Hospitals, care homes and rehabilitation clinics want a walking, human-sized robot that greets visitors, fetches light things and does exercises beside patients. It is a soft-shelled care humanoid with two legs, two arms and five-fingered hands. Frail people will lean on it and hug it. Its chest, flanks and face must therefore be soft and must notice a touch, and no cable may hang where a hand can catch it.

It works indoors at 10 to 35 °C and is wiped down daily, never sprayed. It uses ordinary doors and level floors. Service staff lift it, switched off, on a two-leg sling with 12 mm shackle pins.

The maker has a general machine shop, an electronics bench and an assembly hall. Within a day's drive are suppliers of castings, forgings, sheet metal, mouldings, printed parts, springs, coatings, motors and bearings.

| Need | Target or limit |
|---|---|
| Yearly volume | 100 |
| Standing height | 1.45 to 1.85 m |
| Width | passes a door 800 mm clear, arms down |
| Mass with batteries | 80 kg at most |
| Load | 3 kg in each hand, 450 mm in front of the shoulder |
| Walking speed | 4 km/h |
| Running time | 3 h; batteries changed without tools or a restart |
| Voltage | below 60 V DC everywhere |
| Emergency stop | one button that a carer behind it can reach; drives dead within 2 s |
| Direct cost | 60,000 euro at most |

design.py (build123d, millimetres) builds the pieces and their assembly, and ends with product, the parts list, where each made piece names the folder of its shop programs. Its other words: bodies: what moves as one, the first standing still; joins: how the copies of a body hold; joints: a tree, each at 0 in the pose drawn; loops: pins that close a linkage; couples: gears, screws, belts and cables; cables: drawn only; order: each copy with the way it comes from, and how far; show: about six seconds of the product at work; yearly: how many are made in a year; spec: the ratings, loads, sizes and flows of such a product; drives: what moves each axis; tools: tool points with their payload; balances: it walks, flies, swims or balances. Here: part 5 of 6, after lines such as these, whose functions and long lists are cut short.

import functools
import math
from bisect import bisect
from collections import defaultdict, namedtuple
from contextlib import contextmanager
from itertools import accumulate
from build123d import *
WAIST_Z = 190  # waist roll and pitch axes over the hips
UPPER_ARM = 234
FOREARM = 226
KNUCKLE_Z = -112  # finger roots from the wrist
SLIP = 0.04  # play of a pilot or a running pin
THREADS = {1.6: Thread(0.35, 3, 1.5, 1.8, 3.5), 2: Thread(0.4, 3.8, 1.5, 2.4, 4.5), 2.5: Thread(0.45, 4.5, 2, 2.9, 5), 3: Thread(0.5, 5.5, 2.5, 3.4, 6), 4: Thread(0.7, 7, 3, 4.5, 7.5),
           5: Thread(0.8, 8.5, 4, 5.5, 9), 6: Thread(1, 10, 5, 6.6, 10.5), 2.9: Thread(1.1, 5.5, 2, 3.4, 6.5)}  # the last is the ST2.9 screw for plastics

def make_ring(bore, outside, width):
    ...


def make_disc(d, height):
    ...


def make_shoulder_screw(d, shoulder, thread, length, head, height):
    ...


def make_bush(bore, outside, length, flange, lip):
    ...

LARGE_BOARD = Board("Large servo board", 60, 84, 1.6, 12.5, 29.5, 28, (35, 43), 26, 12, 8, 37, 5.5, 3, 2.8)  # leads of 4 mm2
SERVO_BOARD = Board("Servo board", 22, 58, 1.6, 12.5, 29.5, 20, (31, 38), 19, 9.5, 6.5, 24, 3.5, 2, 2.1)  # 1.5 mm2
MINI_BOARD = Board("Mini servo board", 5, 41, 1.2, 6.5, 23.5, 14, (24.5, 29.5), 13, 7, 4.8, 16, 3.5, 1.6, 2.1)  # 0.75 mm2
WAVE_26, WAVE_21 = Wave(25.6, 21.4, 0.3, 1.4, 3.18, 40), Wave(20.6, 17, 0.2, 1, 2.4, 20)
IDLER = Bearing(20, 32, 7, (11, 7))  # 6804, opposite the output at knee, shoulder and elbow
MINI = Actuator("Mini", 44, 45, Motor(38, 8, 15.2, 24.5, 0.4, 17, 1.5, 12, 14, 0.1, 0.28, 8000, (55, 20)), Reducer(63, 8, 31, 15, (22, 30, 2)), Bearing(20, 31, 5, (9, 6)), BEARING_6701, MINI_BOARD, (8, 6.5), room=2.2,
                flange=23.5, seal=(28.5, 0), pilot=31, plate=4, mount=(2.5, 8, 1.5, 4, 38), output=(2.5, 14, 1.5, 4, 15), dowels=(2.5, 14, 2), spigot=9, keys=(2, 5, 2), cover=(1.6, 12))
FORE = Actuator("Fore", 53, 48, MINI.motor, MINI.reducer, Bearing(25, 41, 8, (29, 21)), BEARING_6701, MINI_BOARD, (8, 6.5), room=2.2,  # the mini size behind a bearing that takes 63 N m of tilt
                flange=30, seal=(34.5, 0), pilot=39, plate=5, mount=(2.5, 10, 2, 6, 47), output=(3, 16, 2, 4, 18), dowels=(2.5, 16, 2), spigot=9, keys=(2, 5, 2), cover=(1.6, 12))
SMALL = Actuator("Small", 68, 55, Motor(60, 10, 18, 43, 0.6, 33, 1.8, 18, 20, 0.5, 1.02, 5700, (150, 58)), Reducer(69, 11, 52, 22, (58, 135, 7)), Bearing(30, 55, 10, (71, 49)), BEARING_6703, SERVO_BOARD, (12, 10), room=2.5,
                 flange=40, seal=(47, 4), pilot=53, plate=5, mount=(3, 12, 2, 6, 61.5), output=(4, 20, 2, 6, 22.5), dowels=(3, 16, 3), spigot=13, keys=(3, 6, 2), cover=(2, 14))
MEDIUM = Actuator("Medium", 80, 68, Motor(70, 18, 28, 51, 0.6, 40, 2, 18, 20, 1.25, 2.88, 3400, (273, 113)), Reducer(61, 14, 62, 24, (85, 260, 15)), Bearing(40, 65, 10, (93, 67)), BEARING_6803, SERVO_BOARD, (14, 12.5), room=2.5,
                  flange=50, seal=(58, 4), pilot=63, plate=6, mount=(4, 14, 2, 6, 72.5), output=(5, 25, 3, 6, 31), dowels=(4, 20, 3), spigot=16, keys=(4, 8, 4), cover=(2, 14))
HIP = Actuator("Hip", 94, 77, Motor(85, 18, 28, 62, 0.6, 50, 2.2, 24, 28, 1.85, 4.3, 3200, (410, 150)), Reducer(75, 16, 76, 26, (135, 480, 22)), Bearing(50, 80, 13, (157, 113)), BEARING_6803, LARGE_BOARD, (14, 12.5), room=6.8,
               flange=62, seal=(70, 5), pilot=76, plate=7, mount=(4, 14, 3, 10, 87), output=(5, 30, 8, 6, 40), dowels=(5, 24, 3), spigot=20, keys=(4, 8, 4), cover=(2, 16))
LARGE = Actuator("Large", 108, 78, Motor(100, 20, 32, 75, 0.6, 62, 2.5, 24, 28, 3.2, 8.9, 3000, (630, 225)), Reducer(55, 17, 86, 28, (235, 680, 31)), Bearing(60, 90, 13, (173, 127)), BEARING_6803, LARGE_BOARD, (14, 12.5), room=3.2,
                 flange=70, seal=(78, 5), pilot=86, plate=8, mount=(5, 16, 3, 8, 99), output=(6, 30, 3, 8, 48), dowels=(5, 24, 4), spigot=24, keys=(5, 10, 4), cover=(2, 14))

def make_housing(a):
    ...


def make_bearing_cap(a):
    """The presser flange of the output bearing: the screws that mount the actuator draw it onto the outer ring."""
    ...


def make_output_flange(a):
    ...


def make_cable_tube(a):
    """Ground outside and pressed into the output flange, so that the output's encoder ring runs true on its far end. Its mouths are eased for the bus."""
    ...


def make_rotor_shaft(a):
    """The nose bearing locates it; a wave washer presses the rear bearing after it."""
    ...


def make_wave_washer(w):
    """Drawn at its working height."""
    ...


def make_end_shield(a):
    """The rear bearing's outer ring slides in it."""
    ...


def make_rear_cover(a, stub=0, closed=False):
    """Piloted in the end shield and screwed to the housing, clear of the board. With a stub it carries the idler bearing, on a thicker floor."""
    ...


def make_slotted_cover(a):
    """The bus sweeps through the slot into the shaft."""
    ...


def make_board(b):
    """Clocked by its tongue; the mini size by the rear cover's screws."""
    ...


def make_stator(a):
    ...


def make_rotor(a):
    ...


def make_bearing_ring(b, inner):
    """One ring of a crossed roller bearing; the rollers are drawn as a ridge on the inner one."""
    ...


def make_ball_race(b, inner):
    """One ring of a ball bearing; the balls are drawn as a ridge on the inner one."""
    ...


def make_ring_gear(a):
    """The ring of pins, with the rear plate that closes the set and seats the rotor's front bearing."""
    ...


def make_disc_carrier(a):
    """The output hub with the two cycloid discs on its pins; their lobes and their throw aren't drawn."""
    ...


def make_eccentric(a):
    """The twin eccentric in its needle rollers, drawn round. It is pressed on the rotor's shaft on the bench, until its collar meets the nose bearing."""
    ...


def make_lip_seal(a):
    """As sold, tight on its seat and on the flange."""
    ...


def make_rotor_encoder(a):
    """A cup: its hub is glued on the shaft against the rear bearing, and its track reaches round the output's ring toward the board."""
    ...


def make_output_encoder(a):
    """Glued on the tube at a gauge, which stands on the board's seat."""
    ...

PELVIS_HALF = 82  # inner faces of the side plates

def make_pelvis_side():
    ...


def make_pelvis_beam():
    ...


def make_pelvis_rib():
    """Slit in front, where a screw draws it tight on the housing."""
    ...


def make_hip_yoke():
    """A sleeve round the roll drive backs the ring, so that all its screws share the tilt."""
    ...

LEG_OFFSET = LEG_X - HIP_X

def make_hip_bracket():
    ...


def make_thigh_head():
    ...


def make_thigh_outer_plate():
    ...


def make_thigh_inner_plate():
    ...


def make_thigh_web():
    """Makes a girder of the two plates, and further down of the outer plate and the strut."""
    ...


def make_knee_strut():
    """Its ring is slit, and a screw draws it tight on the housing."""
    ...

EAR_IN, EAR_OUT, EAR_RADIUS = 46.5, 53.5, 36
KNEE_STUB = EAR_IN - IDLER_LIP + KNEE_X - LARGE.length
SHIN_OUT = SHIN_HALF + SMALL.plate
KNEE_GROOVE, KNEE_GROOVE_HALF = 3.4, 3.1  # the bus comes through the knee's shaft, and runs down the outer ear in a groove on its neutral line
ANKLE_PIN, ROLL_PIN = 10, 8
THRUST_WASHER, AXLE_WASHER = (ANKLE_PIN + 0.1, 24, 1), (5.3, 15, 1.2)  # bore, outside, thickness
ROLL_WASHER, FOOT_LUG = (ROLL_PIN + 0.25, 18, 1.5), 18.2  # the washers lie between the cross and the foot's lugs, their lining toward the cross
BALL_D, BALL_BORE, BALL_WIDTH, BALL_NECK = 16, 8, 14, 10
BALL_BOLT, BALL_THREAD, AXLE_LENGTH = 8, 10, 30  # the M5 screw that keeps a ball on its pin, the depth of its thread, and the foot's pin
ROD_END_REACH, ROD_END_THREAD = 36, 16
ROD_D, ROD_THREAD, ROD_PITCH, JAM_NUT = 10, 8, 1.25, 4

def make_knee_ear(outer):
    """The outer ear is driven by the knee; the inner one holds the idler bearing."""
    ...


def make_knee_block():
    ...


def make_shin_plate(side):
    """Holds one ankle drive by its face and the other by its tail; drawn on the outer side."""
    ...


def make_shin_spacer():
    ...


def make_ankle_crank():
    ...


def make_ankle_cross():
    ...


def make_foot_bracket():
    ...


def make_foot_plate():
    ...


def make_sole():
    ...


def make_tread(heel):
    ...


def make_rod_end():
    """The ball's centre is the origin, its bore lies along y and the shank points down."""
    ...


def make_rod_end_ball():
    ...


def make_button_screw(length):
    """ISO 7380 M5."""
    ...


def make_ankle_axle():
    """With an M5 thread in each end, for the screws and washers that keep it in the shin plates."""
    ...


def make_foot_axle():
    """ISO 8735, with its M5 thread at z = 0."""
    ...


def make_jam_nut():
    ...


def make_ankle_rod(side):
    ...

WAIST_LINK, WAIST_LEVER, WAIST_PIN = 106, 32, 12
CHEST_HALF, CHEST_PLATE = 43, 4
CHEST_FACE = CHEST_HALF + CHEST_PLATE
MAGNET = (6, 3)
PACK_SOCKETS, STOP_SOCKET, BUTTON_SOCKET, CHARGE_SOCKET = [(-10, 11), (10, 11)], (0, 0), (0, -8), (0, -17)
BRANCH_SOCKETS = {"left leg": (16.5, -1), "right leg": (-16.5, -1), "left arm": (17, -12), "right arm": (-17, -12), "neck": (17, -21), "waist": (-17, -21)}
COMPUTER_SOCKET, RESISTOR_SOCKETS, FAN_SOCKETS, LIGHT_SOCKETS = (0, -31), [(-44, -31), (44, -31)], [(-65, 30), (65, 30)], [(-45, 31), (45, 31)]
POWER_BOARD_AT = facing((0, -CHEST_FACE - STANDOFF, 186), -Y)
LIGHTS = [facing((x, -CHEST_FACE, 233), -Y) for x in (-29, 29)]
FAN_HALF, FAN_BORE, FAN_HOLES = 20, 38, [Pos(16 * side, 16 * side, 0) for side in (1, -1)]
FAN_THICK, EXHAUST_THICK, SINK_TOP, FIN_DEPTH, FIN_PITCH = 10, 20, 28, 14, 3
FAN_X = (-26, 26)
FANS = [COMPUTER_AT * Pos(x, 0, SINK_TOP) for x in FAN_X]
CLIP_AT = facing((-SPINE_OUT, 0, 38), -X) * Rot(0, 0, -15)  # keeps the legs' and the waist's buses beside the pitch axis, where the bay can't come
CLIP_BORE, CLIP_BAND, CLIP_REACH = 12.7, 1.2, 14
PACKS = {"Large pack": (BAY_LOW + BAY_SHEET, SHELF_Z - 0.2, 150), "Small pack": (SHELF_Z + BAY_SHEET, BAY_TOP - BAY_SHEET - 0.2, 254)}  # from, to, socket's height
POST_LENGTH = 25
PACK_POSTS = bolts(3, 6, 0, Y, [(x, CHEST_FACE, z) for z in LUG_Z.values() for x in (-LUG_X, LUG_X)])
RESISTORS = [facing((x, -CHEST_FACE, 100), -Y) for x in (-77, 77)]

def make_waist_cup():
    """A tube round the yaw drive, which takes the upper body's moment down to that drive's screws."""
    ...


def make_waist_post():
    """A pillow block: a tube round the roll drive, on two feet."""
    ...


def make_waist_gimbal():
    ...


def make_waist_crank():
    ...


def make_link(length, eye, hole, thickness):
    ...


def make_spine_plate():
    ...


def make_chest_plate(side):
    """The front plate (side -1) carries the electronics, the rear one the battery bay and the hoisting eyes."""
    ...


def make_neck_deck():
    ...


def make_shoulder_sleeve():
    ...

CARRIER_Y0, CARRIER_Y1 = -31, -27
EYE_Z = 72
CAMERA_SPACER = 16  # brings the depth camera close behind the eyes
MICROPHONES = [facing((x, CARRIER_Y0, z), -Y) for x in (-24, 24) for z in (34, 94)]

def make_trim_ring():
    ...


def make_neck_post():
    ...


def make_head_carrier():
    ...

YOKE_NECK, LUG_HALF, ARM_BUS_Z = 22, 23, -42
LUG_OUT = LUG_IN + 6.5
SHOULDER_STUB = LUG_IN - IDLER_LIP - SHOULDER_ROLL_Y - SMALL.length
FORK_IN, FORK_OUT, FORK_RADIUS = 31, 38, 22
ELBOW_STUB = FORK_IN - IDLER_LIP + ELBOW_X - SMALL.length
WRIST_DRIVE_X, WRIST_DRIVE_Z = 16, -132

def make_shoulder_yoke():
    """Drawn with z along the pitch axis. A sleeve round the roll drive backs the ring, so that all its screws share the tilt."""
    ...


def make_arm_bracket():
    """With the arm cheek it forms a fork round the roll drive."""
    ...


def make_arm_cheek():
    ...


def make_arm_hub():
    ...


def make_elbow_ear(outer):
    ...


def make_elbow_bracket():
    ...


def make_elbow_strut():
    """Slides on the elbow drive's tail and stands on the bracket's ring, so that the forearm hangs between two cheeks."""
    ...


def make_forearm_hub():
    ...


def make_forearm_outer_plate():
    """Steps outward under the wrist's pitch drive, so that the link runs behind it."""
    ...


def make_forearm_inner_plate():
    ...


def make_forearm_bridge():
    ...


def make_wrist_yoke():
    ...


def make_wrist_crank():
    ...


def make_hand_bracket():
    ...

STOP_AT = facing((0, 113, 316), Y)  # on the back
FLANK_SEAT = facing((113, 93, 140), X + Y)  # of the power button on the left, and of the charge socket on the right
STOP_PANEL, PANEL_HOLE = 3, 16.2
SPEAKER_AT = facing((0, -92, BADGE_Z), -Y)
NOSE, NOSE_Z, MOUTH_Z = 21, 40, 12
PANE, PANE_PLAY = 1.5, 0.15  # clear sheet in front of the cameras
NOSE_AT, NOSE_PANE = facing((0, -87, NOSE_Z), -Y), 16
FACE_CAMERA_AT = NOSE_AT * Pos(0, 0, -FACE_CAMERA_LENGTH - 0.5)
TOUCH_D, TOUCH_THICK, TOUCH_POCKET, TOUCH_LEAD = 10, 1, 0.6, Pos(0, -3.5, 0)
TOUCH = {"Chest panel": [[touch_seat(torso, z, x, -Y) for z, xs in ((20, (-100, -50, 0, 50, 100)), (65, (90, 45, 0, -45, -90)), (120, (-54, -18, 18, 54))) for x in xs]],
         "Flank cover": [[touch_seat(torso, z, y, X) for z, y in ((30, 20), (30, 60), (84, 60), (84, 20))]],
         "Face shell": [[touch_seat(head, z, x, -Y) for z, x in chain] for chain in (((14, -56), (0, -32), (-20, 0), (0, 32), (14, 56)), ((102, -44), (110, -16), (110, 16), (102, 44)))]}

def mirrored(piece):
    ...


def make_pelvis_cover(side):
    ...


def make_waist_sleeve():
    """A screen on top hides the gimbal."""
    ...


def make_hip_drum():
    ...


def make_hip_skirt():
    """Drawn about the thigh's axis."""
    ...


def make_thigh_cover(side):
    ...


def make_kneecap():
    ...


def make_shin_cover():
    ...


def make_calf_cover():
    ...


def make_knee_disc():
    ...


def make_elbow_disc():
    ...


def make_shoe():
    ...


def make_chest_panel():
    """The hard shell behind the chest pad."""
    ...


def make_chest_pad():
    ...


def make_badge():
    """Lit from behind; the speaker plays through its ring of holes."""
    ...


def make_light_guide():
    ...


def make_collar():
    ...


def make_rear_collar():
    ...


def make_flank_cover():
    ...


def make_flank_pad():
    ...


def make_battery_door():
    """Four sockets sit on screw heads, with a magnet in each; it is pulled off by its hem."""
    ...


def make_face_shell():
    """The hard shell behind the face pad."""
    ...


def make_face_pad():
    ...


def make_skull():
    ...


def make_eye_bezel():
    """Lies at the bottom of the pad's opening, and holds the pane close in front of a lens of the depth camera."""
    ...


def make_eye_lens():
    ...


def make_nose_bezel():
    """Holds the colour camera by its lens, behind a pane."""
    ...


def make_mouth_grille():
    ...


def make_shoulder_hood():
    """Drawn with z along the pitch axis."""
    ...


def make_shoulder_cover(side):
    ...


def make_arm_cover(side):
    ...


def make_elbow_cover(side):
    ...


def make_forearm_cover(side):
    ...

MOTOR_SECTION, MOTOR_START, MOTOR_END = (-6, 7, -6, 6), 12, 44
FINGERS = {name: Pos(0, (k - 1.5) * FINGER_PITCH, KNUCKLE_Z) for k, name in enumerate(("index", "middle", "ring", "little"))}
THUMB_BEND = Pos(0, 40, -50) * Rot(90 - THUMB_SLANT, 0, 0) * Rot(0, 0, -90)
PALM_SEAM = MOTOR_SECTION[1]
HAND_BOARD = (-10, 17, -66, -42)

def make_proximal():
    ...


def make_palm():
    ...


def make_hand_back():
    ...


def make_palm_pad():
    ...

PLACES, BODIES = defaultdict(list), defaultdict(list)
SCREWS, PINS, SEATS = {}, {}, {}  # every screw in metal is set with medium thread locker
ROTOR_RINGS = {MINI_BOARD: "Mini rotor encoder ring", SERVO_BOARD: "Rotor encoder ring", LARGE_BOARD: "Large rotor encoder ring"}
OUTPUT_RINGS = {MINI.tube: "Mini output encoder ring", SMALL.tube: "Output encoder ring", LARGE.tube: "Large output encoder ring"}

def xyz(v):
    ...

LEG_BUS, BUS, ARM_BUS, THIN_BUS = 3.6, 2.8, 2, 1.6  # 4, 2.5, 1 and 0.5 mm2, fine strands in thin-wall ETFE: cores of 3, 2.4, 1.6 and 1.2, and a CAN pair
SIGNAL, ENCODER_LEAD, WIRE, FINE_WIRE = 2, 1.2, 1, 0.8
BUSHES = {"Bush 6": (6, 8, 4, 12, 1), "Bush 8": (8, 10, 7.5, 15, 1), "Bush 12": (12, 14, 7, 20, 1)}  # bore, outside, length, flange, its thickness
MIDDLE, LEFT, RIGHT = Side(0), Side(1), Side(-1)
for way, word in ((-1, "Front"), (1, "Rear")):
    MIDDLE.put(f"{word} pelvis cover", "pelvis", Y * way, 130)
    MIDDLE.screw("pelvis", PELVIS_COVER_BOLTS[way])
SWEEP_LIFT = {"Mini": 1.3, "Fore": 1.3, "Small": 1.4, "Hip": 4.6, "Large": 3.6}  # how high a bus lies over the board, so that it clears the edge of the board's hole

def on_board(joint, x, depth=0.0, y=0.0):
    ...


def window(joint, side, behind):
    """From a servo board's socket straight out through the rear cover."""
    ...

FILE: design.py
def hollow(joint, side, height, x=0.0, y=0.0, lift=None):
    """From a servo board's socket along the board, in one sweep into the shaft, and along that to a height over the mounting face."""
    a = SEATS[joint][0]
    lift = lift or SWEEP_LIFT[a.name]
    return [on_board(joint, side * (a.board.window - 2), lift, y), on_board(joint, x, lift, y), on_board(joint, x, a.z_cover - height, y)]


def port(joint, beyond):
    """From the socket on a servo board's tongue out through the end shield's notch."""
    a, link, place = SEATS[joint]
    return [(link, place * a.port * Pos(0, 0, depth)) for depth in (a.board.d / 2 - a.od / 2, beyond)]


def via(link, *points):
    return [(link, point) for point in points]


def terminal(socket, y):
    """From a socket on the power board's rear, through the chest plate's window."""
    x, rear, z = (POWER_BOARD_AT * Pos(*socket)).position
    return via("torso", (x, rear, z), (x, y, z))


def plug(socket, height, shift=0.0):
    """From a socket on the power board's front."""
    return via("torso", *[POWER_BOARD_AT * Pos(socket[0] + shift, socket[1], z) for z in (1.6, height)])


def from_sensor(link, seat):
    return via(link, seat * TOUCH_LEAD, seat * TOUCH_LEAD * Pos(0, 0, -8))


def from_panel(place, depth, far):
    return via("torso", place * Pos(0, 0, -depth), place * Pos(0, 0, -depth - far))


def past_waist(u, v):
    """A bus's place in the bundle that runs down the right spine plate, through the clip, and in a slack bow behind the pitch axis."""
    centre = CLIP_AT * Pos(-CLIP_REACH - v, 0, CLIP_BORE / 2 + CLIP_BAND + u)
    return via("torso", centre * Pos(0, 18, 0), centre * Pos(0, -14, 0)) + via("gimbal", (-74 - u, 27 + v, -u))


def wire_trunk(t):
    for (x, y), (_, _, z), turns, lift in zip(PACK_SOCKETS, PACKS.values(), ((5, 24), (12, 22)), (3, 0)):  # 6 mm2 to each pole, and four cores to the computer
        for side in (1, -1):
            t.cable(5, terminal((x + 3.6 * side, y), turns[0]) + via("torso", (8 * side, turns[1], z + lift), (8 * side, CHEST_HALF, z + lift)))
    t.cable(SIGNAL, via("torso", (0, CHEST_HALF, 152), (0, 22, 152), (-2, -30, 150), (-2, -36, 138), (-2, -CHEST_FACE, 138)))
    t.cable(SIGNAL, via("torso", (0, CHEST_HALF, 254), (0, 32, 254), (1, 30, 200), (-4, -28, 154), (-6, -36, 136), (-6, -CHEST_FACE, 136)))
    t.cable(BUS, terminal(BRANCH_SOCKETS["waist"], -32) + via("torso", (-37, -24, 150)) + window("waist pitch crank", -1, 12)[::-1])
    t.cable(BUS, window("waist pitch crank", 1, 32) + past_waist(0, 2.6) + via("waist", (-50, 38, WAIST_Z - 12)) + window("waist roll", -1, 12)[::-1])
    t.cable(BUS, window("waist roll", 1, 12) + via("waist", (19, 39, 145.5)) + window("waist yaw", 1, 4.5)[::-1])
    t.cable(THIN_BUS, terminal(BRANCH_SOCKETS["neck"], -14) + window("head yaw", -1, 14)[::-1])
    t.cable(THIN_BUS, hollow("head yaw", 1, 28, y=-1) + via("neck", (-34, 8, -40)) + window("head pitch", 1, 10)[::-1])
    t.cable(SIGNAL, via("torso", (4, -CHEST_FACE, 139), (4, -36, 142), (4, -14, 210)) + [on_board("head yaw", 0, depth, 1) for depth in (16, -64)] + via("neck", (-8, 26, -28)) + via("head", (-8, 30, 20), (0, -8, 70), (0, CARRIER_Y1 + 4, 72)))
    t.cable(3, from_panel(STOP_AT, 30, 22) + via("torso", (40, 50, 299), (56, 26, 294), (56, 12, 256), (26, 8, 226)) + terminal(STOP_SOCKET, -10)[::-1])  # four cores
    inward = [(103, 52, 128), (102, 26, 120), (72, 31, 122), (61, 22, 164), (36, 8, 180)]
    RIGHT.cable(4, from_panel(FLANK_SEAT, 20, 12) + via("torso", *inward) + terminal(CHARGE_SOCKET, -6)[::-1])
    for k in (-0.6, 0.6):
        pin = (BUTTON_SOCKET[0] + 1.6 * k, BUTTON_SOCKET[1])
        t.cable(WIRE, from_panel(FLANK_SEAT * Pos(0, k, 0), 28, 5) + via("torso", *[(x + k, y, z + k) for x, y, z in inward]) + terminal(pin, -4)[::-1])
        for s in (LEFT, RIGHT):
            s.cable(WIRE, plug(FAN_SOCKETS[1], 13, 1.6 * k) + via("torso", (68 + k, -62, 268), (68 + k, 20, 288), (52 + k, 42, 299), (52 + k, 66, 301)))
            s.cable(WIRE, via("torso", *[FANS[1] * Pos(x, 12 + k, z) for x, z in ((-FAN_HALF, 5), (-24, 5), (-24, 0))]))
        t.cable(WIRE, via("torso", (26 + k, -58, 142), (26 + k, -58, 146), (26 + k, -68, 148), (26 + k, -68, 172), (6 + k, -67, 180), (6 + k, SPEAKER_AT.position.Y + 18, 180)))
        for light, socket in zip(LIGHTS, LIGHT_SOCKETS):
            t.cable(WIRE, plug(socket, 11, 1.6 * k) + via("torso", light * Pos(k, -2, 17), light * Pos(k, -2, 3)))
    for resistor, socket in zip(RESISTORS, RESISTOR_SOCKETS):
        side = math.copysign(1, socket[0])
        t.cable(SIGNAL, plug(socket, 16, 2.5 * side) + via("torso", resistor * Pos(0, 33, 22), resistor * Pos(0, 33, 9.25)))
        t.cable(SIGNAL, plug(socket, 18, -2.5 * side) + via("torso", (side * 60, -72, 126), (side * 60, -72, 67), resistor * Pos(0, -33, 24), resistor * Pos(0, -33, 9.25)))
    t.cable(3, plug(COMPUTER_SOCKET, 15) + via("torso", (0, -69, 142)))
    flank = [(114, -54, 34), (96, -62, 56), (60, -57, 64), (50, -57, 66)]
    for s, cover, way in ((t, "Chest panel", [(-60, -72, 40), (-40, -57, 52), (-40, -57, 62)]), (LEFT, "Flank cover", flank), (RIGHT, "Flank cover", flank)):
        s.cable(WIRE, from_sensor("torso", TOUCH[cover][0][0]) + via("torso", *way))
    hub = lambda x, z, far=10: [(x, CARRIER_Y1 + 4, z), (x, CARRIER_Y1 + far, z)]
    t.cable(SIGNAL, via("head", *hub(8, 80, 12), (57, -15, 82), (57, -58, 72), (45, -58, 72)))
    t.cable(WIRE, via("head", *hub(0, 68), (0, -18, 56), (0, -20, 17), (0, -40, 17), (0, -42, NOSE_Z), FACE_CAMERA_AT))
    for microphone in MICROPHONES:
        x, _, z = microphone.position
        hub_z = 84 if z > EYE_Z else 68
        t.cable(WIRE, via("head", *hub(x / 2.4, hub_z), (x, CARRIER_Y1 + 10, (z + 3 * hub_z) / 4), (x, CARRIER_Y1 + 10, z), (x, CARRIER_Y0 + 3, z)))
    for chain, z in zip(TOUCH["Face shell"], (72, 80)):
        t.cable(WIRE, via("head", *hub(-8, z), (-56, -18, z - 6)) + from_sensor("head", chain[0])[::-1])
    t.cable(THIN_BUS, via("pelvis", (-70, -9, 72), (-66, -46, 72), (-48, -56, 70), (-38, -61, 54), (-12, -61, 48), (0, -44, 46), (0, -4.8, 46)) + via("waist", (0, -4.8, 146)) + window("waist yaw", -1, 5)[::-1])


def wire_limbs(s):
    x, y = (LEG_BUS / 2 + 0.1) * s.sign, 4 * s.sign
    rear = s.sign * (PELVIS_HALF + LARGE.port.position.Z)
    MIDDLE.cable(LEG_BUS, terminal(BRANCH_SOCKETS[s.word + "leg"], y - 18) + via("torso", (-35, y, 156), (-35, y, 110), (-57 + x, y + 4, 86)) + past_waist(-x, -1.4)
                 + via("waist", (-42, 34 + y, 166 + y), (x, 38 + y, 145.5), (x, 0, 145.5)) + via("pelvis", (x, 0, 22), (x, 66, 22), (rear, 66, -1), (rear, LARGE_BOARD.d / 2, 0)))
    beside = LEG_BUS / 2 + 0.1  # two buses lie back to back in the roll drive, and leave its plugs under the closed cover
    s.cable(LEG_BUS, hollow("hip pitch", -1, 44) + hollow("hip roll", 1, 48, beside, lift=7.5)[::-1])
    s.cable(LEG_BUS, hollow("hip roll", -1, 29, -beside, lift=7.5) + via("hip", (-6, 20, -38), (LEG_OFFSET, 4, -52)) + hollow("hip yaw", -1, 34)[::-1])
    s.cable(LEG_BUS, window("hip yaw", 1, 14) + via("thigh", (-10, -44, -200), (-34, -44, -270), (-34, -44, -330)) + port("knee", 12)[::-1])
    groove = EAR_OUT - KNEE_GROOVE / 2
    s.cable(BUS, hollow("knee", -1, 0, 1.5, lift=1.7)[:2] + via("shank", (groove, 0, 0), (groove, 0, -52), (EAR_OUT + 1.7, 0, -64), (EAR_OUT + 1.7, 0, -86), (46, -22, -112), (43, -21, -170)) + window("inner crank", 1, 11)[::-1])
    s.cable(BUS, window("inner crank", -1, 11) + via("shank", (41, 6, -168), (39, -24, -167), (34, -45, -165), (-38, -43, -146), (-42, -26, -138)) + window("outer crank", -1, 11)[::-1])
    s.cable(ARM_BUS, terminal(BRANCH_SOCKETS["left arm"], -2) + window("shoulder pitch", -1, 20)[::-1])
    s.cable(ARM_BUS, hollow("shoulder pitch", 1, 28) + port("shoulder roll", 12)[::-1])
    s.cable(ARM_BUS, hollow("shoulder roll", 1, 14.5) + via("upper arm", (0, -LUG_OUT - 2, ARM_BUS_Z), (1, -20, ARM_BUS_Z)) + window("arm twist", -1, 9)[::-1])
    s.cable(ARM_BUS, hollow("arm twist", 1, 36) + via("lower arm", (24, 18, -170), (34, 19, -196), (35, 19, 27 - UPPER_ARM), (FORK_OUT + 1.5, 18.5, 19 - UPPER_ARM), (FORK_OUT + 1.5, 0, -UPPER_ARM))
            + hollow("elbow", -1, 0)[1::-1])
    s.cable(THIN_BUS, port("elbow", 5) + via("elbow", (-8, 20, -36)) + window("forearm twist", 1, 5)[::-1])
    s.cable(THIN_BUS, hollow("forearm twist", 1, 18.3) + via("forearm", (-10, -28, -107), (-27, -29.5, -108), (-35, -22, -113)) + window("wrist pitch crank", -1, 5)[::-1])
    # the wrist's bus lies in a service loop behind the bridge, and passes close over the pitch axis
    s.cable(THIN_BUS, window("wrist pitch crank", 1, 5) + via("forearm", (-33.5, 16, -162), (-10, 24, -162), (12, 22, -168), (10, 18, -186), (-20, 12, -186), (-24, 2, -200))
            + via("wrist", (-24, 8, 12), (-22, 31, 9)) + window("wrist roll", -1, 5)[::-1])
    s.cable(THIN_BUS, window("wrist roll", 1, 5) + via("hand", (19, 31, -22), (5, 27, -25), (5, 10, -24), (6, 10, -35), (8, 10, HAND_BOARD[3])))
    for d, shift in ((FINE_WIRE, -1), (ENCODER_LEAD, 0), (FINE_WIRE, 1)):  # each motor has two leads, and one of four cores for its encoder
        for k, place in enumerate(FINGERS.values()):
            x, y = 2 - 3.2 * abs(k - 1.5) + shift, place.position.Y
            s.cable(d, via("hand", (PALM_SEAM, 3.5 * k - 2 + shift, -64), (x, y + shift, -64), (x, y + shift, KNUCKLE_Z + MOTOR_END)))
        s.cable(d, via("hand", (8, 4 + shift, -52), (6, 4 + shift, -52)))
        s.cable(d, via("hand", (8 + shift, 7, HAND_BOARD[3]), (7.5 + shift, 3, -39.5), (7 + shift, -35, -39.5), (4 + shift, -44, -35)) + via("thumb", *[THUMB_BEND * Pos(0, shift, MOTOR_END + far) for far in (17, 0)]))


wire_trunk(MIDDLE)
wire_limbs(LEFT)
wire_limbs(RIGHT)


# ---------------------------------------------------------------- what each piece is
BEIGE = "#d8cbb8 paint"
FRAME_ALLOY = ("aluminium 7075-T6", "aluminium")
TOUGH = ("alloy steel 42CrMo4", "blackened steel")
PLATED = ("alloy steel 42CrMo4", "nickel")
CHAMPAGNE = ("aluminium 7075-T6", "#c9bda9 paint")
SHELL, STEEL, BRIGHT, SHEET = ("PA12", BEIGE), ("stainless steel 304", "stainless steel"), ("aluminium 6061-T6", "chrome"), ("aluminium 5052-H32", "aluminium")
MOULDED = ("ABS", BEIGE)
FOAM, RUBBER, PAD_RUBBER = ("foam", "#cfc2ae plastic"), ("rubber", "#4a4744 plastic"), ("rubber NBR", "#b9ad9b plastic")
SEAL_RUBBER, KEY_STEEL = ("rubber NBR", "black rubber"), ("steel C45", "blackened steel")
DIFFUSER, BEZEL, CLEAR, SOFT_SKIN = ("resin", "#e9e2d8 plastic"), ("resin", "#17171a plastic"), ("acrylic", "clear"), ("foam", "#d8cbb8 plastic")


def made(stuff, *names):
    return {name: {"folder": name.lower().replace(" ", "_"), "material": stuff[0], "finish": stuff[1]} for name in names}


def bought(what, material, finish, grams, **more):
    return {"bought": what, "material": material, "finish": finish, "grams": grams, **more}


def thread(male, d, pitch, start, end):
    return {"male": male, "d": d, "pitch": pitch, "from": xyz(start), "to": xyz(end)}


def bearing_pieces(name, b, what):
    return {f"{name} {ring} ring": bought(what, "steel", "steel", grams) for ring, grams in zip(("outer", "inner"), b.grams)}

def actuator_pieces(a, bearing):
    m, size = a.motor, a.name
    motor = f"frameless torque motor {m.od} x {m.stack}, bore {m.bore}, {m.torque} N m, 48 V, {m.rpm} rpm"
    gears = f"cycloidal reducer set {a.gear_d} x {a.reducer.length}, two discs of {a.reducer.lobes} lobes, ratio {a.ratio}, hollow eccentric"
    holes = [thread(False, a.output.d, THREADS[a.output.d].pitch, (*xyz(p.position)[:2], a.z_hub), (*xyz(p.position)[:2], a.top + a.output.grip - a.output.length - 1)) for p in a.output.places]
    ring, carrier, eccentric = a.reducer.grams
    pieces = {**made(CHAMPAGNE, f"{size} housing", f"{size} bearing cap", f"{size} rear cover"), **made(TOUGH, f"{size} output flange", f"{size} rotor shaft"),
              **made(FRAME_ALLOY, f"{size} end shield"), **made(TUBE, f"{size} cable tube"),
              f"{size} stator": bought(motor, "steel", "copper", m.grams[0]), f"{size} rotor": bought(motor, "steel", "steel", m.grams[1]),
              f"{size} ring gear": bought(gears, "steel", "steel", ring), f"{size} disc carrier": bought(gears, "steel", "steel", carrier, threads=holes),
              f"{size} eccentric": bought(gears, "steel", "steel", eccentric), **bearing_pieces(f"{size} output bearing", a.bearing, bearing)}
    if a.sealed:
        pieces[f"{size} lip seal"] = bought(f"shaft seal {a.flange} x {a.lip_bore} x {a.seal_width}, NBR", "rubber", "black rubber", round(a.flange / 12))
    return {name: piece for name, piece in pieces.items() if name in PLACES}


def panel_part(what, material, finish, grams):
    return bought(what, material, finish, grams, threads=[thread(True, 16, 1, (0, 0, 0), (0, 0, -12))])


TUBE = ("aluminium 6061-T6", "aluminium")
ROD_END = "high-misalignment rod end M8, female, ball 8 x 14, 30 degrees"
PIECES = {
    **made(CHAMPAGNE, "Pelvis side", "Hip yoke", "Left hip bracket", "Right hip bracket", "Thigh head", "Outer knee ear", "Inner knee ear", "Outer shin plate", "Inner shin plate", "Foot bracket",
           "Foot plate", "Shoulder sleeve", "Neck post", "Left shoulder yoke", "Right shoulder yoke", "Arm bracket", "Outer elbow ear", "Inner elbow ear", "Outer forearm plate", "Inner forearm plate",
           "Wrist yoke", "Wrist link", "Left hand bracket", "Right hand bracket", "Arm cheek", "Hip end cover", "Knee rear cover", "Shoulder rear cover", "Elbow rear cover"),
    **made(FRAME_ALLOY, "Pelvis beam", "Pelvis rib", "Left outer thigh plate", "Right outer thigh plate", "Inner thigh plate", "Thigh web", "Left knee strut", "Right knee strut", "Knee block", "Shin spacer", "Waist cup", "Waist post", "Waist gimbal", "Waist crank",
           "Waist link", "Spine plate", "Front chest plate", "Rear chest plate", "Neck deck", "Head carrier", "Arm hub", "Left elbow bracket", "Right elbow bracket", "Elbow strut", "Forearm hub",
           "Wrist crank", "Forearm bridge", "Spine tie"),
    **made(TOUGH, "Ankle crank"),
    **made(STEEL, "Outer ankle rod", "Inner ankle rod", "Finger link"),
    **made(PLATED, "Ankle cross"),
    **made(FOAM, "Sole"),
    **made(SOFT_SKIN, "Chest pad", "Left flank pad", "Right flank pad", "Face pad"),
    **made(RUBBER, "Toe tread", "Heel tread"),
    **made(BRIGHT, "Trim ring"),
    **made(SHELL, "Front pelvis cover", "Rear pelvis cover", "Waist sleeve", "Hip drum", "Left hip skirt", "Right hip skirt", "Left flank cover", "Right flank cover", "Left front thigh cover",
           "Right front thigh cover", "Left rear thigh cover", "Right rear thigh cover", "Kneecap", "Shin cover", "Calf cover", "Knee disc", "Chest panel", "Collar", "Rear collar", "Battery door",
           "Face shell", "Skull", "Elbow disc", "Left shoulder hood", "Right shoulder hood", "Left front shoulder cover", "Right front shoulder cover", "Left rear shoulder cover",
           "Right rear shoulder cover", "Front arm cover", "Rear arm cover", "Left front elbow cover", "Right front elbow cover", "Left rear elbow cover", "Right rear elbow cover",
           "Left front forearm cover", "Right front forearm cover", "Left rear forearm cover", "Right rear forearm cover", "Left palm", "Right palm", "Left hand back", "Right hand back",
           "Left proximal phalanx", "Right proximal phalanx", "Distal phalanx", "Left thumb base", "Right thumb base", "Thumb tip"),
    **made(MOULDED, "Shoe"),
    **made(DIFFUSER, "Badge", "Light guide"),
    **made(BEZEL, "Left eye bezel", "Right eye bezel", "Nose bezel", "Mouth grille"),
    **made(CLEAR, "Eye lens", "Nose lens"),
    **made(PAD_RUBBER, "Palm pad"),
    **made(KEY_STEEL, "Knuckle shaft"),
    **made(SHEET, "Battery bay", "Battery shelf"),
    **made(SEAL_RUBBER, "Lead grommet", "Large lead grommet"),
    **made(("FR4", "green"), "Large servo board", "Servo board", "Mini servo board", "Power board"),
    **actuator_pieces(MINI, "crossed roller bearing 20 x 31 x 5, thin section, 1.69 kN"),
    **actuator_pieces(FORE, "crossed roller bearing 25 x 41 x 8, split outer ring, 3.83 kN"),
    **actuator_pieces(SMALL, "crossed roller bearing 30 x 55 x 10, split outer ring, 8.36 kN"),
    **actuator_pieces(MEDIUM, "crossed roller bearing 40 x 65 x 10, split outer ring, 10.6 kN"),
    **actuator_pieces(HIP, "crossed roller bearing 50 x 80 x 13, split outer ring, 20.9 kN"),
    **actuator_pieces(LARGE, "crossed roller bearing 60 x 90 x 13, split outer ring, 24.3 kN"),
    **bearing_pieces("Rotor bearing", SMALL.rotor_bearing, "BEARING 6803"),
    **bearing_pieces("Mini rotor bearing", MINI.rotor_bearing, "BEARING 6801"),
    **bearing_pieces("Small nose bearing", SMALL.nose_bearing, "thin ball bearing 6703-2Z, 17 x 23 x 4"),
    **bearing_pieces("Mini nose bearing", MINI.nose_bearing, "thin ball bearing 6701-2Z, 12 x 18 x 4"),
    **bearing_pieces("Idler bearing", IDLER, "BEARING 6804"),
    **{name: bought(f"magnetic commutation ring {b.track[1]} mm on a steel cup, {b.poles} poles, axial", "steel", "blackened steel", round(b.track[1] ** 2 / 180, 1)) for b, name in ROTOR_RINGS.items()},
    **{OUTPUT_RINGS[a.tube]: bought(f"magnetic encoder ring {a.board.scale} mm, bore {a.tube}, axial nonius tracks of {pairs} and {pairs - 1} pole pairs", "steel", "blackened steel", round(a.board.scale ** 2 / 210, 1))
       for a, pairs in ((MINI, 16), (SMALL, 32), (LARGE, 32))},
    **{name: bought(f"wave spring washer for a bearing, {w.od} x {w.bore} x {w.sheet}, free height {w.free}, {w.newtons} N at {w.height}", "spring steel", "bright steel", round(w.od ** 2 * w.sheet / 540, 2), flexible=True)
       for name, w in (("Wave washer", WAVE_26), ("Mini wave washer", WAVE_21))},
    **{name: {"bought": f"TAPPING 2.9x{length}" if d == 2.9 else f"{'ISO7380' if name.startswith('Button') else 'ISO4762'} M{d}x{length}"} for name, (d, length) in SCREWS.items()},
    **{name: bought(f"hardened dowel pin {d} m6 x {length}, steel, ISO 8734", "steel", "steel", round(d * d * length / 162, 1)) for name, (d, length) in PINS.items()},
    **{name: bought(f"steel-backed PTFE plain bearing with collar, {bore} x {outside} x {length}, collar {flange}, ISO 3547", "steel", "steel", round(bore * length / 28, 1)) for name, (bore, outside, length, flange, _) in BUSHES.items()},
    "Ball bolt": {"bought": f"ISO7380 M5x{BALL_BOLT}"},
    "Axle washer": bought("large washer M5, 5.3 x 15 x 1.2, ISO 7093", "steel", "zinc steel", 1.5),
    "Thrust washer": bought("hardened thrust washer AS1024, 10 x 24 x 1", "steel", "steel", 3),
    "Roll thrust washer": bought("steel-backed PTFE thrust washer 8 x 18 x 1.5, ISO 6525", "steel", "steel", 2.2),
    "Ankle axle": bought(f"hardened and ground shaft {ANKLE_PIN} x {2 * SHIN_OUT}, tapped M5 at both ends", "steel", "steel", 34,
                         threads=[thread(False, 5, 0.8, (0, 0, side * SHIN_OUT), (0, 0, side * (SHIN_OUT - BALL_THREAD))) for side in (1, -1)]),
    "Door magnet": {"bought": f"MAGNET {MAGNET[0]}x{MAGNET[1]}"},
    "Jam nut": {"bought": f"ISO4035 M{ROD_THREAD}"},
    "Foot axle": bought(f"hardened dowel pin {BALL_BORE} m6 x {AXLE_LENGTH} with M5 thread, steel, ISO 8735", "steel", "steel", 10, threads=[thread(False, 5, 0.8, (0, 0, 0), (0, 0, -BALL_THREAD))]),
    "Shoulder screw 8": bought("shoulder screw 8 x 12, M6, ISO 7379, 12.9", "steel", "blackened steel", 12, threads=[thread(True, 6, 1, (0, 0, 0), (0, 0, -11))]),
    "Shoulder screw 6": bought("low-head shoulder screw 6 x 4.2, M5, 12.9", "steel", "blackened steel", 3, threads=[thread(True, 5, 0.8, (0, 0, 0), (0, 0, -5))]),
    "Rod end": bought(ROD_END, "steel", "zinc steel", 22, threads=[thread(False, ROD_THREAD, ROD_PITCH, (0, 0, -ROD_END_REACH), (0, 0, ROD_END_THREAD - ROD_END_REACH))]),
    "Rod end ball": bought(ROD_END, "steel", "steel", 11),
    "Needle bearing 10": bought("drawn cup needle bearing HK1012", "steel", "steel", 5),
    "Needle bearing 8": bought("drawn cup needle bearing HK0810", "steel", "steel", 3),
    "Finger motor": bought("worm gear motor 12 mm, coreless, 12 V, 0.5 N m, with encoder", "steel", "steel", 26),
    "Finger wheel": bought("worm gear motor 12 mm, coreless, 12 V, 0.5 N m, with encoder", "steel", "brass", 1.5),
    "Hand controller": bought("six-channel motor driver module with encoder inputs, 48 V to 12 V, 3 A", "FR4", "black plastic", 8),
    "Large pack": bought("lithium-ion pack 13S3P 46.8 V 702 Wh, cased, with fuse, two lugs, and a protection board that reports voltage, current and temperature by CAN", "ABS", "black plastic", 3800),
    "Small pack": bought("lithium-ion pack 13S1P 46.8 V 234 Wh, cased, with fuse, two lugs, and a protection board that reports by CAN and limits its charge to 2.5 A", "ABS", "black plastic", 1300),
    "Pack socket": bought("floating blind-mate battery socket 60 V 60 A, with four signal pins", "PA6", "black plastic", 14),
    "Pack post": bought(f"male-female hexagon standoff M3 x {POST_LENGTH} + 6, 5.5 across flats", "stainless steel", "stainless steel", 5,
                        threads=[thread(True, 3, 0.5, (0, 0, 0), (0, 0, -PACK_POSTS.length)), thread(False, 3, 0.5, (0, 0, POST_LENGTH), (0, 0, POST_LENGTH - 8))]),
    "Thumb screw": bought("knurled thumb screw M3 x 10, with collar, head 12 x 7.5, DIN 464", "steel", "zinc steel", 3.8, threads=[thread(True, 3, 0.5, (0, 0, 0), (0, 0, -10))]),
    "Cable clip": bought(f"nylon P-clip {CLIP_BORE} mm, 10 wide, M4", "PA6", "black plastic", 1),
    "Computer": bought("8-core computer module 12 V 45 W, with heat sink, two fan sockets and seven CAN ports", "aluminium", "black paint", 480,
                       threads=[thread(False, 3, 0.5, (Pos(x, 0, SINK_TOP) * hole).position, (Pos(x, 0, SINK_TOP - 6) * hole).position) for x in FAN_X for hole in FAN_HOLES]),
    "Brake resistor": bought("aluminium-housed resistor 2.2 ohm 50 W, 1.5 kW for 1 s", "aluminium", "aluminium", 35),
    "Fan": bought("axial fan 40 x 40 x 10, 12 V 1 W, 11 m3/h", "PBT", "black plastic", 14),
    "Exhaust fan": bought("axial fan 40 x 40 x 20, 12 V 1 W, 15 m3/h", "PBT", "black plastic", 28),
    "Speaker": bought("speaker 44 mm, 4 ohm 15 W", "steel", "black plastic", 55),
    "Stop button": panel_part("emergency stop button 16 mm, 2 NC, 60 V 1 A", "PA6", "red plastic", 18),
    "Power button": panel_part("momentary push button 16 mm, flush, 1 NO, 60 V 1 A", "stainless steel", "stainless steel", 14),
    "Charge socket": panel_part("charge socket 16 mm, 2 poles, 60 V 10 A", "brass", "nickel", 12),
    **{name: bought("panel nut M16 x 1", "PA6", "black plastic", 2, threads=[thread(False, 16, 1, (0, 0, -STOP_PANEL), (0, 0, -STOP_PANEL - 4))]) for name in ("Stop button nut", "Panel nut")},
    "Inertial sensor": bought("6-axis inertial sensor module, CAN, 9 to 60 V", "aluminium", "black paint", 12),
    "Depth camera": bought("stereo depth camera 90 x 25 x 25, USB 5 V 2 W", "aluminium", "black paint", 75, threads=[thread(False, 3, 0.5, (x, 0, 0), (x, 0, 6)) for x in (-22.5, 22.5)]),
    "Face camera": bought("colour camera module 16 x 16, USB 5 V", "ABS", "black plastic", 10),
    "Microphone": bought("electret microphone capsule 6 x 3", "aluminium", "aluminium", 0.2),
    "Touch sensor": bought("film pressure sensor 10 mm, 5 V, chained", "PET", "black plastic", 0.1),
    "Light module": bought("RGB LED module 12 V 1 W", "PC", "white plastic", 1),
    "Sensor hub": bought("USB hub module with microphone and touch inputs, 5 V", "FR4", "black plastic", 5),
    "Camera spacer": bought(f"spacer sleeve 3.2 x 6 x {CAMERA_SPACER}", "aluminium", "aluminium", 0.9),
    "Spacer": bought("spacer sleeve 3.2 x 6 x 6", "PA6", "black plastic", 0.2),
}


def axes(s, **angles):
    angles = {name.replace("_", " "): angle for name, angle in angles.items()}
    return {s.named(name): round(angle - s.angle(name), 2) for name, angle in angles.items()}


def arms(s, pitch, roll, twist, elbow):
    return axes(s, shoulder_pitch=pitch, shoulder_roll=roll, arm_twist=twist, elbow=elbow)


def hands(s, twist, pitch, roll, grip):
    fingers = {s.named(f"{name} finger"): grip - s.angle("finger") for name in FINGERS}
    return {**axes(s, forearm_twist=twist, wrist_pitch=pitch, wrist_roll=roll, thumb_swing=15 + grip / 5, thumb_bend=10 + grip / 5), **fingers}


def stride(s, lift):
    return {s.named(name): lift * angle for name, angle in (("hip pitch", -60), ("hip roll", 6), ("hip yaw", 10), ("knee", 90), ("ankle pitch", -30), ("ankle roll", -6))}


def copies(name, piece):
    return [place * piece for place in PLACES[name]]


if __name__ == "__main__":
    assembly = Compound(children=[
        *copies("Mini housing", make_housing(MINI)),  # Mini housing
        *copies("Mini bearing cap", make_bearing_cap(MINI)),  # Mini bearing cap
        *copies("Mini output flange", make_output_flange(MINI)),  # Mini output flange
        *copies("Mini rotor shaft", make_rotor_shaft(MINI)),  # Mini rotor shaft
        *copies("Mini end shield", make_end_shield(MINI)),  # Mini end shield
        *copies("Mini rear cover", make_rear_cover(MINI)),  # Mini rear cover
        *copies("Mini cable tube", make_cable_tube(MINI)),  # Mini cable tube
        *copies("Mini stator", make_stator(MINI)),  # Mini stator
        *copies("Mini rotor", make_rotor(MINI)),  # Mini rotor
        *copies("Mini ring gear", make_ring_gear(MINI)),  # Mini ring gear
        *copies("Mini disc carrier", make_disc_carrier(MINI)),  # Mini disc carrier
        *copies("Mini eccentric", make_eccentric(MINI)),  # Mini eccentric
        *copies("Mini output bearing inner ring", make_bearing_ring(MINI.bearing, True)),  # Mini output bearing inner ring
        *copies("Mini output bearing outer ring", make_bearing_ring(MINI.bearing, False)),  # Mini output bearing outer ring
        *copies("Fore housing", make_housing(FORE)),  # Fore housing
        *copies("Fore bearing cap", make_bearing_cap(FORE)),  # Fore bearing cap
        *copies("Fore output flange", make_output_flange(FORE)),  # Fore output flange
        *copies("Fore cable tube", make_cable_tube(FORE)),  # Fore cable tube
        *copies("Fore disc carrier", make_disc_carrier(FORE)),  # Fore disc carrier
        *copies("Fore output bearing inner ring", make_bearing_ring(FORE.bearing, True)),  # Fore output bearing inner ring
        *copies("Fore output bearing outer ring", make_bearing_ring(FORE.bearing, False)),  # Fore output bearing outer ring
        *copies("Small housing", make_housing(SMALL)),  # Small housing
        *copies("Small bearing cap", make_bearing_cap(SMALL)),  # Small bearing cap
        *copies("Small output flange", make_output_flange(SMALL)),  # Small output flange
        *copies("Small rotor shaft", make_rotor_shaft(SMALL)),  # Small rotor shaft
        *copies("Small end shield", make_end_shield(SMALL)),  # Small end shield
        *copies("Small rear cover", make_rear_cover(SMALL)),  # Small rear cover
        *copies("Small cable tube", make_cable_tube(SMALL)),  # Small cable tube
        *copies("Small stator", make_stator(SMALL)),  # Small stator
        *copies("Small rotor", make_rotor(SMALL)),  # Small rotor
        *copies("Small ring gear", make_ring_gear(SMALL)),  # Small ring gear
        *copies("Small disc carrier", make_disc_carrier(SMALL)),  # Small disc carrier
        *copies("Small eccentric", make_eccentric(SMALL)),  # Small eccentric
        *copies("Small output bearing inner ring", make_bearing_ring(SMALL.bearing, True)),  # Small output bearing inner ring
        *copies("Small output bearing outer ring", make_bearing_ring(SMALL.bearing, False)),  # Small output bearing outer ring
        *copies("Small lip seal", make_lip_seal(SMALL)),  # Small lip seal
        *copies("Medium housing", make_housing(MEDIUM)),  # Medium housing
        *copies("Medium bearing cap", make_bearing_cap(MEDIUM)),  # Medium bearing cap
        *copies("Medium output flange", make_output_flange(MEDIUM)),  # Medium output flange
        *copies("Medium rotor shaft", make_rotor_shaft(MEDIUM)),  # Medium rotor shaft
        *copies("Medium end shield", make_end_shield(MEDIUM)),  # Medium end shield
        *copies("Medium rear cover", make_rear_cover(MEDIUM)),  # Medium rear cover
        *copies("Medium cable tube", make_cable_tube(MEDIUM)),  # Medium cable tube
        *copies("Medium stator", make_stator(MEDIUM)),  # Medium stator
        *copies("Medium rotor", make_rotor(MEDIUM)),  # Medium rotor
        *copies("Medium ring gear", make_ring_gear(MEDIUM)),  # Medium ring gear
        *copies("Medium disc carrier", make_disc_carrier(MEDIUM)),  # Medium disc carrier
        *copies("Medium eccentric", make_eccentric(MEDIUM)),  # Medium eccentric
        *copies("Medium output bearing inner ring", make_bearing_ring(MEDIUM.bearing, True)),  # Medium output bearing inner ring
        *copies("Medium output bearing outer ring", make_bearing_ring(MEDIUM.bearing, False)),  # Medium output bearing outer ring
        *copies("Medium lip seal", make_lip_seal(MEDIUM)),  # Medium lip seal
        *copies("Hip housing", make_housing(HIP)),  # Hip housing
        *copies("Hip bearing cap", make_bearing_cap(HIP)),  # Hip bearing cap
        *copies("Hip output flange", make_output_flange(HIP)),  # Hip output flange
        *copies("Hip rotor shaft", make_rotor_shaft(HIP)),  # Hip rotor shaft
        *copies("Hip end shield", make_end_shield(HIP)),  # Hip end shield
        *copies("Hip rear cover", make_rear_cover(HIP)),  # Hip rear cover
        *copies("Hip cable tube", make_cable_tube(HIP)),  # Hip cable tube
        *copies("Hip stator", make_stator(HIP)),  # Hip stator
        *copies("Hip rotor", make_rotor(HIP)),  # Hip rotor
        *copies("Hip ring gear", make_ring_gear(HIP)),  # Hip ring gear
        *copies("Hip disc carrier", make_disc_carrier(HIP)),  # Hip disc carrier
        *copies("Hip eccentric", make_eccentric(HIP)),  # Hip eccentric
        *copies("Hip output bearing inner ring", make_bearing_ring(HIP.bearing, True)),  # Hip output bearing inner ring
        *copies("Hip output bearing outer ring", make_bearing_ring(HIP.bearing, False)),  # Hip output bearing outer ring
        *copies("Hip lip seal", make_lip_seal(HIP)),  # Hip lip seal
        *copies("Large housing", make_housing(LARGE)),  # Large housing
        *copies("Large bearing cap", make_bearing_cap(LARGE)),  # Large bearing cap
        *copies("Large output flange", make_output_flange(LARGE)),  # Large output flange
        *copies("Large rotor shaft", make_rotor_shaft(LARGE)),  # Large rotor shaft
        *copies("Large end shield", make_end_shield(LARGE)),  # Large end shield
        *copies("Large rear cover", make_slotted_cover(LARGE)),  # Large rear cover
        *copies("Large cable tube", make_cable_tube(LARGE)),  # Large cable tube
        *copies("Large stator", make_stator(LARGE)),  # Large stator
        *copies("Large rotor", make_rotor(LARGE)),  # Large rotor
        *copies("Large ring gear", make_ring_gear(LARGE)),  # Large ring gear
        *copies("Large disc carrier", make_disc_carrier(LARGE)),  # Large disc carrier
        *copies("Large eccentric", make_eccentric(LARGE)),  # Large eccentric
        *copies("Large output bearing inner ring", make_bearing_ring(LARGE.bearing, True)),  # Large output bearing inner ring
        *copies("Large output bearing outer ring", make_bearing_ring(LARGE.bearing, False)),  # Large output bearing outer ring
        *copies("Large lip seal", make_lip_seal(LARGE)),  # Large lip seal
        *copies("Hip end cover", make_rear_cover(HIP, closed=True)),  # Hip end cover
        *copies("Shoulder rear cover", make_rear_cover(SMALL, SHOULDER_STUB)),  # Shoulder rear cover
        *copies("Knee rear cover", make_rear_cover(LARGE, KNEE_STUB)),  # Knee rear cover
        *copies("Elbow rear cover", make_rear_cover(SMALL, ELBOW_STUB)),  # Elbow rear cover
        *copies("Rotor bearing inner ring", make_ball_race(SMALL.rotor_bearing, True)),  # Rotor bearing inner ring
        *copies("Rotor bearing outer ring", make_ball_race(SMALL.rotor_bearing, False)),  # Rotor bearing outer ring
        *copies("Mini rotor bearing inner ring", make_ball_race(MINI.rotor_bearing, True)),  # Mini rotor bearing inner ring
        *copies("Mini rotor bearing outer ring", make_ball_race(MINI.rotor_bearing, False)),  # Mini rotor bearing outer ring
        *copies("Small nose bearing inner ring", make_ball_race(SMALL.nose_bearing, True)),  # Small nose bearing inner ring
        *copies("Small nose bearing outer ring", make_ball_race(SMALL.nose_bearing, False)),  # Small nose bearing outer ring
        *copies("Mini nose bearing inner ring", make_ball_race(MINI.nose_bearing, True)),  # Mini nose bearing inner ring
        *copies("Mini nose bearing outer ring", make_ball_race(MINI.nose_bearing, False)),  # Mini nose bearing outer ring
        *copies("Idler bearing inner ring", make_ball_race(IDLER, True)),  # Idler bearing inner ring
        *copies("Idler bearing outer ring", make_ball_race(IDLER, False)),  # Idler bearing outer ring
        *copies("Rotor encoder ring", make_rotor_encoder(SMALL)),  # Rotor encoder ring
        *copies("Mini rotor encoder ring", make_rotor_encoder(MINI)),  # Mini rotor encoder ring
        *copies("Output encoder ring", make_output_encoder(SMALL)),  # Output encoder ring
        *copies("Mini output encoder ring", make_output_encoder(MINI)),  # Mini output encoder ring
        *copies("Large rotor encoder ring", make_rotor_encoder(LARGE)),  # Large rotor encoder ring
        *copies("Large output encoder ring", make_output_encoder(LARGE)),  # Large output encoder ring
        *copies("Wave washer", make_wave_washer(WAVE_26)),  # Wave washer
        *copies("Mini wave washer", make_wave_washer(WAVE_21)),  # Mini wave washer
        *copies("Large servo board", make_board(LARGE_BOARD)),  # Large servo board
        *copies("Servo board", make_board(SERVO_BOARD)),  # Servo board
        *copies("Mini servo board", make_board(MINI_BOARD)),  # Mini servo board
        *copies("Pelvis side", make_pelvis_side()),  # Pelvis side
        *copies("Pelvis beam", make_pelvis_beam()),  # Pelvis beam
        *copies("Pelvis rib", make_pelvis_rib()),  # Pelvis rib
        *copies("Hip yoke", make_hip_yoke()),  # Hip yoke
        *copies("Left hip bracket", make_hip_bracket()),  # Left hip bracket
        *copies("Right hip bracket", mirrored(make_hip_bracket())),  # Right hip bracket
        *copies("Thigh head", make_thigh_head()),  # Thigh head
        *copies("Left outer thigh plate", make_thigh_outer_plate()),  # Left outer thigh plate
        *copies("Right outer thigh plate", mirrored(make_thigh_outer_plate())),  # Right outer thigh plate
        *copies("Inner thigh plate", make_thigh_inner_plate()),  # Inner thigh plate
        *copies("Thigh web", make_thigh_web()),  # Thigh web
        *copies("Left knee strut", make_knee_strut()),  # Left knee strut
        *copies("Right knee strut", mirrored(make_knee_strut())),  # Right knee strut
        *copies("Outer knee ear", make_knee_ear(True)),  # Outer knee ear
        *copies("Inner knee ear", make_knee_ear(False)),  # Inner knee ear
        *copies("Knee block", make_knee_block()),  # Knee block
        *copies("Outer shin plate", make_shin_plate(1)),  # Outer shin plate
        *copies("Inner shin plate", make_shin_plate(-1)),  # Inner shin plate
        *copies("Shin spacer", make_shin_spacer()),  # Shin spacer
        *copies("Ankle crank", make_ankle_crank()),  # Ankle crank
        *copies("Outer ankle rod", make_ankle_rod(1)),  # Outer ankle rod
        *copies("Inner ankle rod", make_ankle_rod(-1)),  # Inner ankle rod
        *copies("Rod end", make_rod_end()),  # Rod end
        *copies("Rod end ball", make_rod_end_ball()),  # Rod end ball
        *copies("Ball bolt", make_button_screw(BALL_BOLT)),  # Ball bolt
        *copies("Ankle axle", make_ankle_axle()),  # Ankle axle
        *copies("Thrust washer", make_ring(*THRUST_WASHER)),  # Thrust washer
        *copies("Roll thrust washer", make_ring(*ROLL_WASHER)),  # Roll thrust washer
        *copies("Axle washer", make_ring(*AXLE_WASHER)),  # Axle washer
        *copies("Foot axle", make_foot_axle()),  # Foot axle
        *copies("Jam nut", make_jam_nut()),  # Jam nut
        *copies("Ankle cross", make_ankle_cross()),  # Ankle cross
        *copies("Needle bearing 10", make_ring(ANKLE_PIN + SLIP, 14, 12)),  # Needle bearing 10
        *copies("Needle bearing 8", make_ring(ROLL_PIN + SLIP, 12, 10)),  # Needle bearing 8
        *copies("Foot bracket", make_foot_bracket()),  # Foot bracket
        *copies("Foot plate", make_foot_plate()),  # Foot plate
        *copies("Sole", make_sole()),  # Sole
        *copies("Toe tread", make_tread(False)),  # Toe tread
        *copies("Heel tread", make_tread(True)),  # Heel tread
        *copies("Waist cup", make_waist_cup()),  # Waist cup
        *copies("Waist post", make_waist_post()),  # Waist post
        *copies("Waist gimbal", make_waist_gimbal()),  # Waist gimbal
        *copies("Waist crank", make_waist_crank()),  # Waist crank
        *copies("Waist link", make_link(WAIST_LINK, 9, 10, 6)),  # Waist link
        *copies("Bush 6", make_bush(*BUSHES["Bush 6"])),  # Bush 6
        *copies("Bush 8", make_bush(*BUSHES["Bush 8"])),  # Bush 8
        *copies("Bush 12", make_bush(*BUSHES["Bush 12"])),  # Bush 12
        *copies("Shoulder screw 8", make_shoulder_screw(8, 12, 6, 11, 13, 5.5)),  # Shoulder screw 8
        *copies("Shoulder screw 6", make_shoulder_screw(6, 4.2, 5, 5, 10, 2.5)),  # Shoulder screw 6
        *copies("Spine plate", make_spine_plate()),  # Spine plate
        *copies("Front chest plate", make_chest_plate(-1)),  # Front chest plate
        *copies("Rear chest plate", make_chest_plate(1)),  # Rear chest plate
        *copies("Neck deck", make_neck_deck()),  # Neck deck
        *copies("Shoulder sleeve", make_shoulder_sleeve()),  # Shoulder sleeve
        *copies("Trim ring", make_trim_ring()),  # Trim ring
        *copies("Neck post", make_neck_post()),  # Neck post
        *copies("Head carrier", make_head_carrier()),  # Head carrier
        *copies("Left shoulder yoke", make_shoulder_yoke()),  # Left shoulder yoke
        *copies("Right shoulder yoke", mirrored(make_shoulder_yoke())),  # Right shoulder yoke
        *copies("Arm bracket", make_arm_bracket()),  # Arm bracket
        *copies("Arm cheek", make_arm_cheek()),  # Arm cheek
        *copies("Arm hub", make_arm_hub()),  # Arm hub
        *copies("Outer elbow ear", make_elbow_ear(True)),  # Outer elbow ear
        *copies("Inner elbow ear", make_elbow_ear(False)),  # Inner elbow ear
        *copies("Left elbow bracket", make_elbow_bracket()),  # Left elbow bracket
        *copies("Right elbow bracket", mirrored(make_elbow_bracket())),  # Right elbow bracket
        *copies("Elbow strut", make_elbow_strut()),  # Elbow strut
        *copies("Forearm hub", make_forearm_hub()),  # Forearm hub
        *copies("Outer forearm plate", make_forearm_outer_plate()),  # Outer forearm plate
        *copies("Inner forearm plate", make_forearm_inner_plate()),  # Inner forearm plate
        *copies("Wrist yoke", make_wrist_yoke()),  # Wrist yoke
        *copies("Wrist crank", make_wrist_crank()),  # Wrist crank
        *copies("Forearm bridge", make_forearm_bridge()),  # Forearm bridge
        *copies("Wrist link", make_link(FOREARM + WRIST_DRIVE_Z, 6.5, 8, 3)),  # Wrist link
        *copies("Left hand bracket", make_hand_bracket()),  # Left hand bracket
        *copies("Right hand bracket", mirrored(make_hand_bracket())),  # Right hand bracket
        *copies("Front pelvis cover", make_pelvis_cover(-1)),  # Front pelvis cover
        *copies("Rear pelvis cover", make_pelvis_cover(1)),  # Rear pelvis cover
        *copies("Waist sleeve", make_waist_sleeve()),  # Waist sleeve
        *copies("Hip drum", make_hip_drum()),  # Hip drum
        *copies("Left hip skirt", make_hip_skirt()),  # Left hip skirt
        *copies("Right hip skirt", mirrored(make_hip_skirt())),  # Right hip skirt
        *copies("Left flank cover", make_flank_cover()),  # Left flank cover
        *copies("Right flank cover", mirrored(make_flank_cover())),  # Right flank cover
        *copies("Left flank pad", make_flank_pad()),  # Left flank pad
        *copies("Right flank pad", mirrored(make_flank_pad())),  # Right flank pad
        *copies("Left front thigh cover", make_thigh_cover(-1)),  # Left front thigh cover
        *copies("Right front thigh cover", mirrored(make_thigh_cover(-1))),  # Right front thigh cover
        *copies("Left rear thigh cover", make_thigh_cover(1)),  # Left rear thigh cover
        *copies("Right rear thigh cover", mirrored(make_thigh_cover(1))),  # Right rear thigh cover
        *copies("Kneecap", make_kneecap()),  # Kneecap
        *copies("Shin cover", make_shin_cover()),  # Shin cover
        *copies("Calf cover", make_calf_cover()),  # Calf cover
        *copies("Knee disc", make_knee_disc()),  # Knee disc
        *copies("Shoe", make_shoe()),  # Shoe
        *copies("Chest panel", make_chest_panel()),  # Chest panel
        *copies("Chest pad", make_chest_pad()),  # Chest pad
        *copies("Collar", make_collar()),  # Collar
        *copies("Rear collar", make_rear_collar()),  # Rear collar
        *copies("Battery door", make_battery_door()),  # Battery door
        *copies("Door magnet", make_disc(*MAGNET)),  # Door magnet
        *copies("Face shell", make_face_shell()),  # Face shell
        *copies("Face pad", make_face_pad()),  # Face pad
        *copies("Skull", make_skull()),  # Skull
        *copies("Elbow disc", make_elbow_disc()),  # Elbow disc
        *copies("Badge", make_badge()),  # Badge
        *copies("Light guide", make_light_guide()),  # Light guide
        *copies("Left eye bezel", make_eye_bezel()),  # Left eye bezel
        *copies("Right eye bezel", mirrored(make_eye_bezel())),  # Right eye bezel
        *copies("Eye lens", make_eye_lens()),  # Eye lens
        *copies("Nose bezel", make_nose_bezel()),  # Nose bezel
        *copies("Nose lens", make_disc(NOSE_PANE, PANE)),  # Nose lens
        *copies("Mouth grille", make_mouth_grille()),  # Mouth grille
        *copies("Left shoulder hood", make_shoulder_hood()),  # Left shoulder hood
        *copies("Right shoulder hood", mirrored(make_shoulder_hood())),  # Right shoulder hood
        *copies("Left front shoulder cover", make_shoulder_cover(-1)),  # Left front shoulder cover
        *copies("Right front shoulder cover", mirrored(make_shoulder_cover(-1))),  # Right front shoulder cover
        *copies("Left rear shoulder cover", make_shoulder_cover(1)),  # Left rear shoulder cover
        *copies("Right rear shoulder cover", mirrored(make_shoulder_cover(1))),  # Right rear shoulder cover
        *copies("Front arm cover", make_arm_cover(-1)),  # Front arm cover
        *copies("Rear arm cover", make_arm_cover(1)),  # Rear arm cover
        *copies("Left front elbow cover", make_elbow_cover(-1)),  # Left front elbow cover
        *copies("Right front elbow cover", mirrored(make_elbow_cover(-1))),  # Right front elbow cover
        *copies("Left rear elbow cover", make_elbow_cover(1)),  # Left rear elbow cover
        *copies("Right rear elbow cover", mirrored(make_elbow_cover(1))),  # Right rear elbow cover
        *copies("Left front forearm cover", make_forearm_cover(-1)),  # Left front forearm cover
        *copies("Right front forearm cover", mirrored(make_forearm_cover(-1))),  # Right front forearm cover
        *copies("Left rear forearm cover", make_forearm_cover(1)),  # Left rear forearm cover
        *copies("Right rear forearm cover", mirrored(make_forearm_cover(1))),  # Right rear forearm cover
        *copies("Left palm", make_palm()),  # Left palm
        *copies("Right palm", mirrored(make_palm())),  # Right palm
        *copies("Left hand back", make_hand_back()),  # Left hand back
        *copies("Right hand back", mirrored(make_hand_back())),  # Right hand back
        *copies("Palm pad", make_palm_pad()),  # Palm pad
        *copies("Left proximal phalanx", make_proximal()),  # Left proximal phalanx
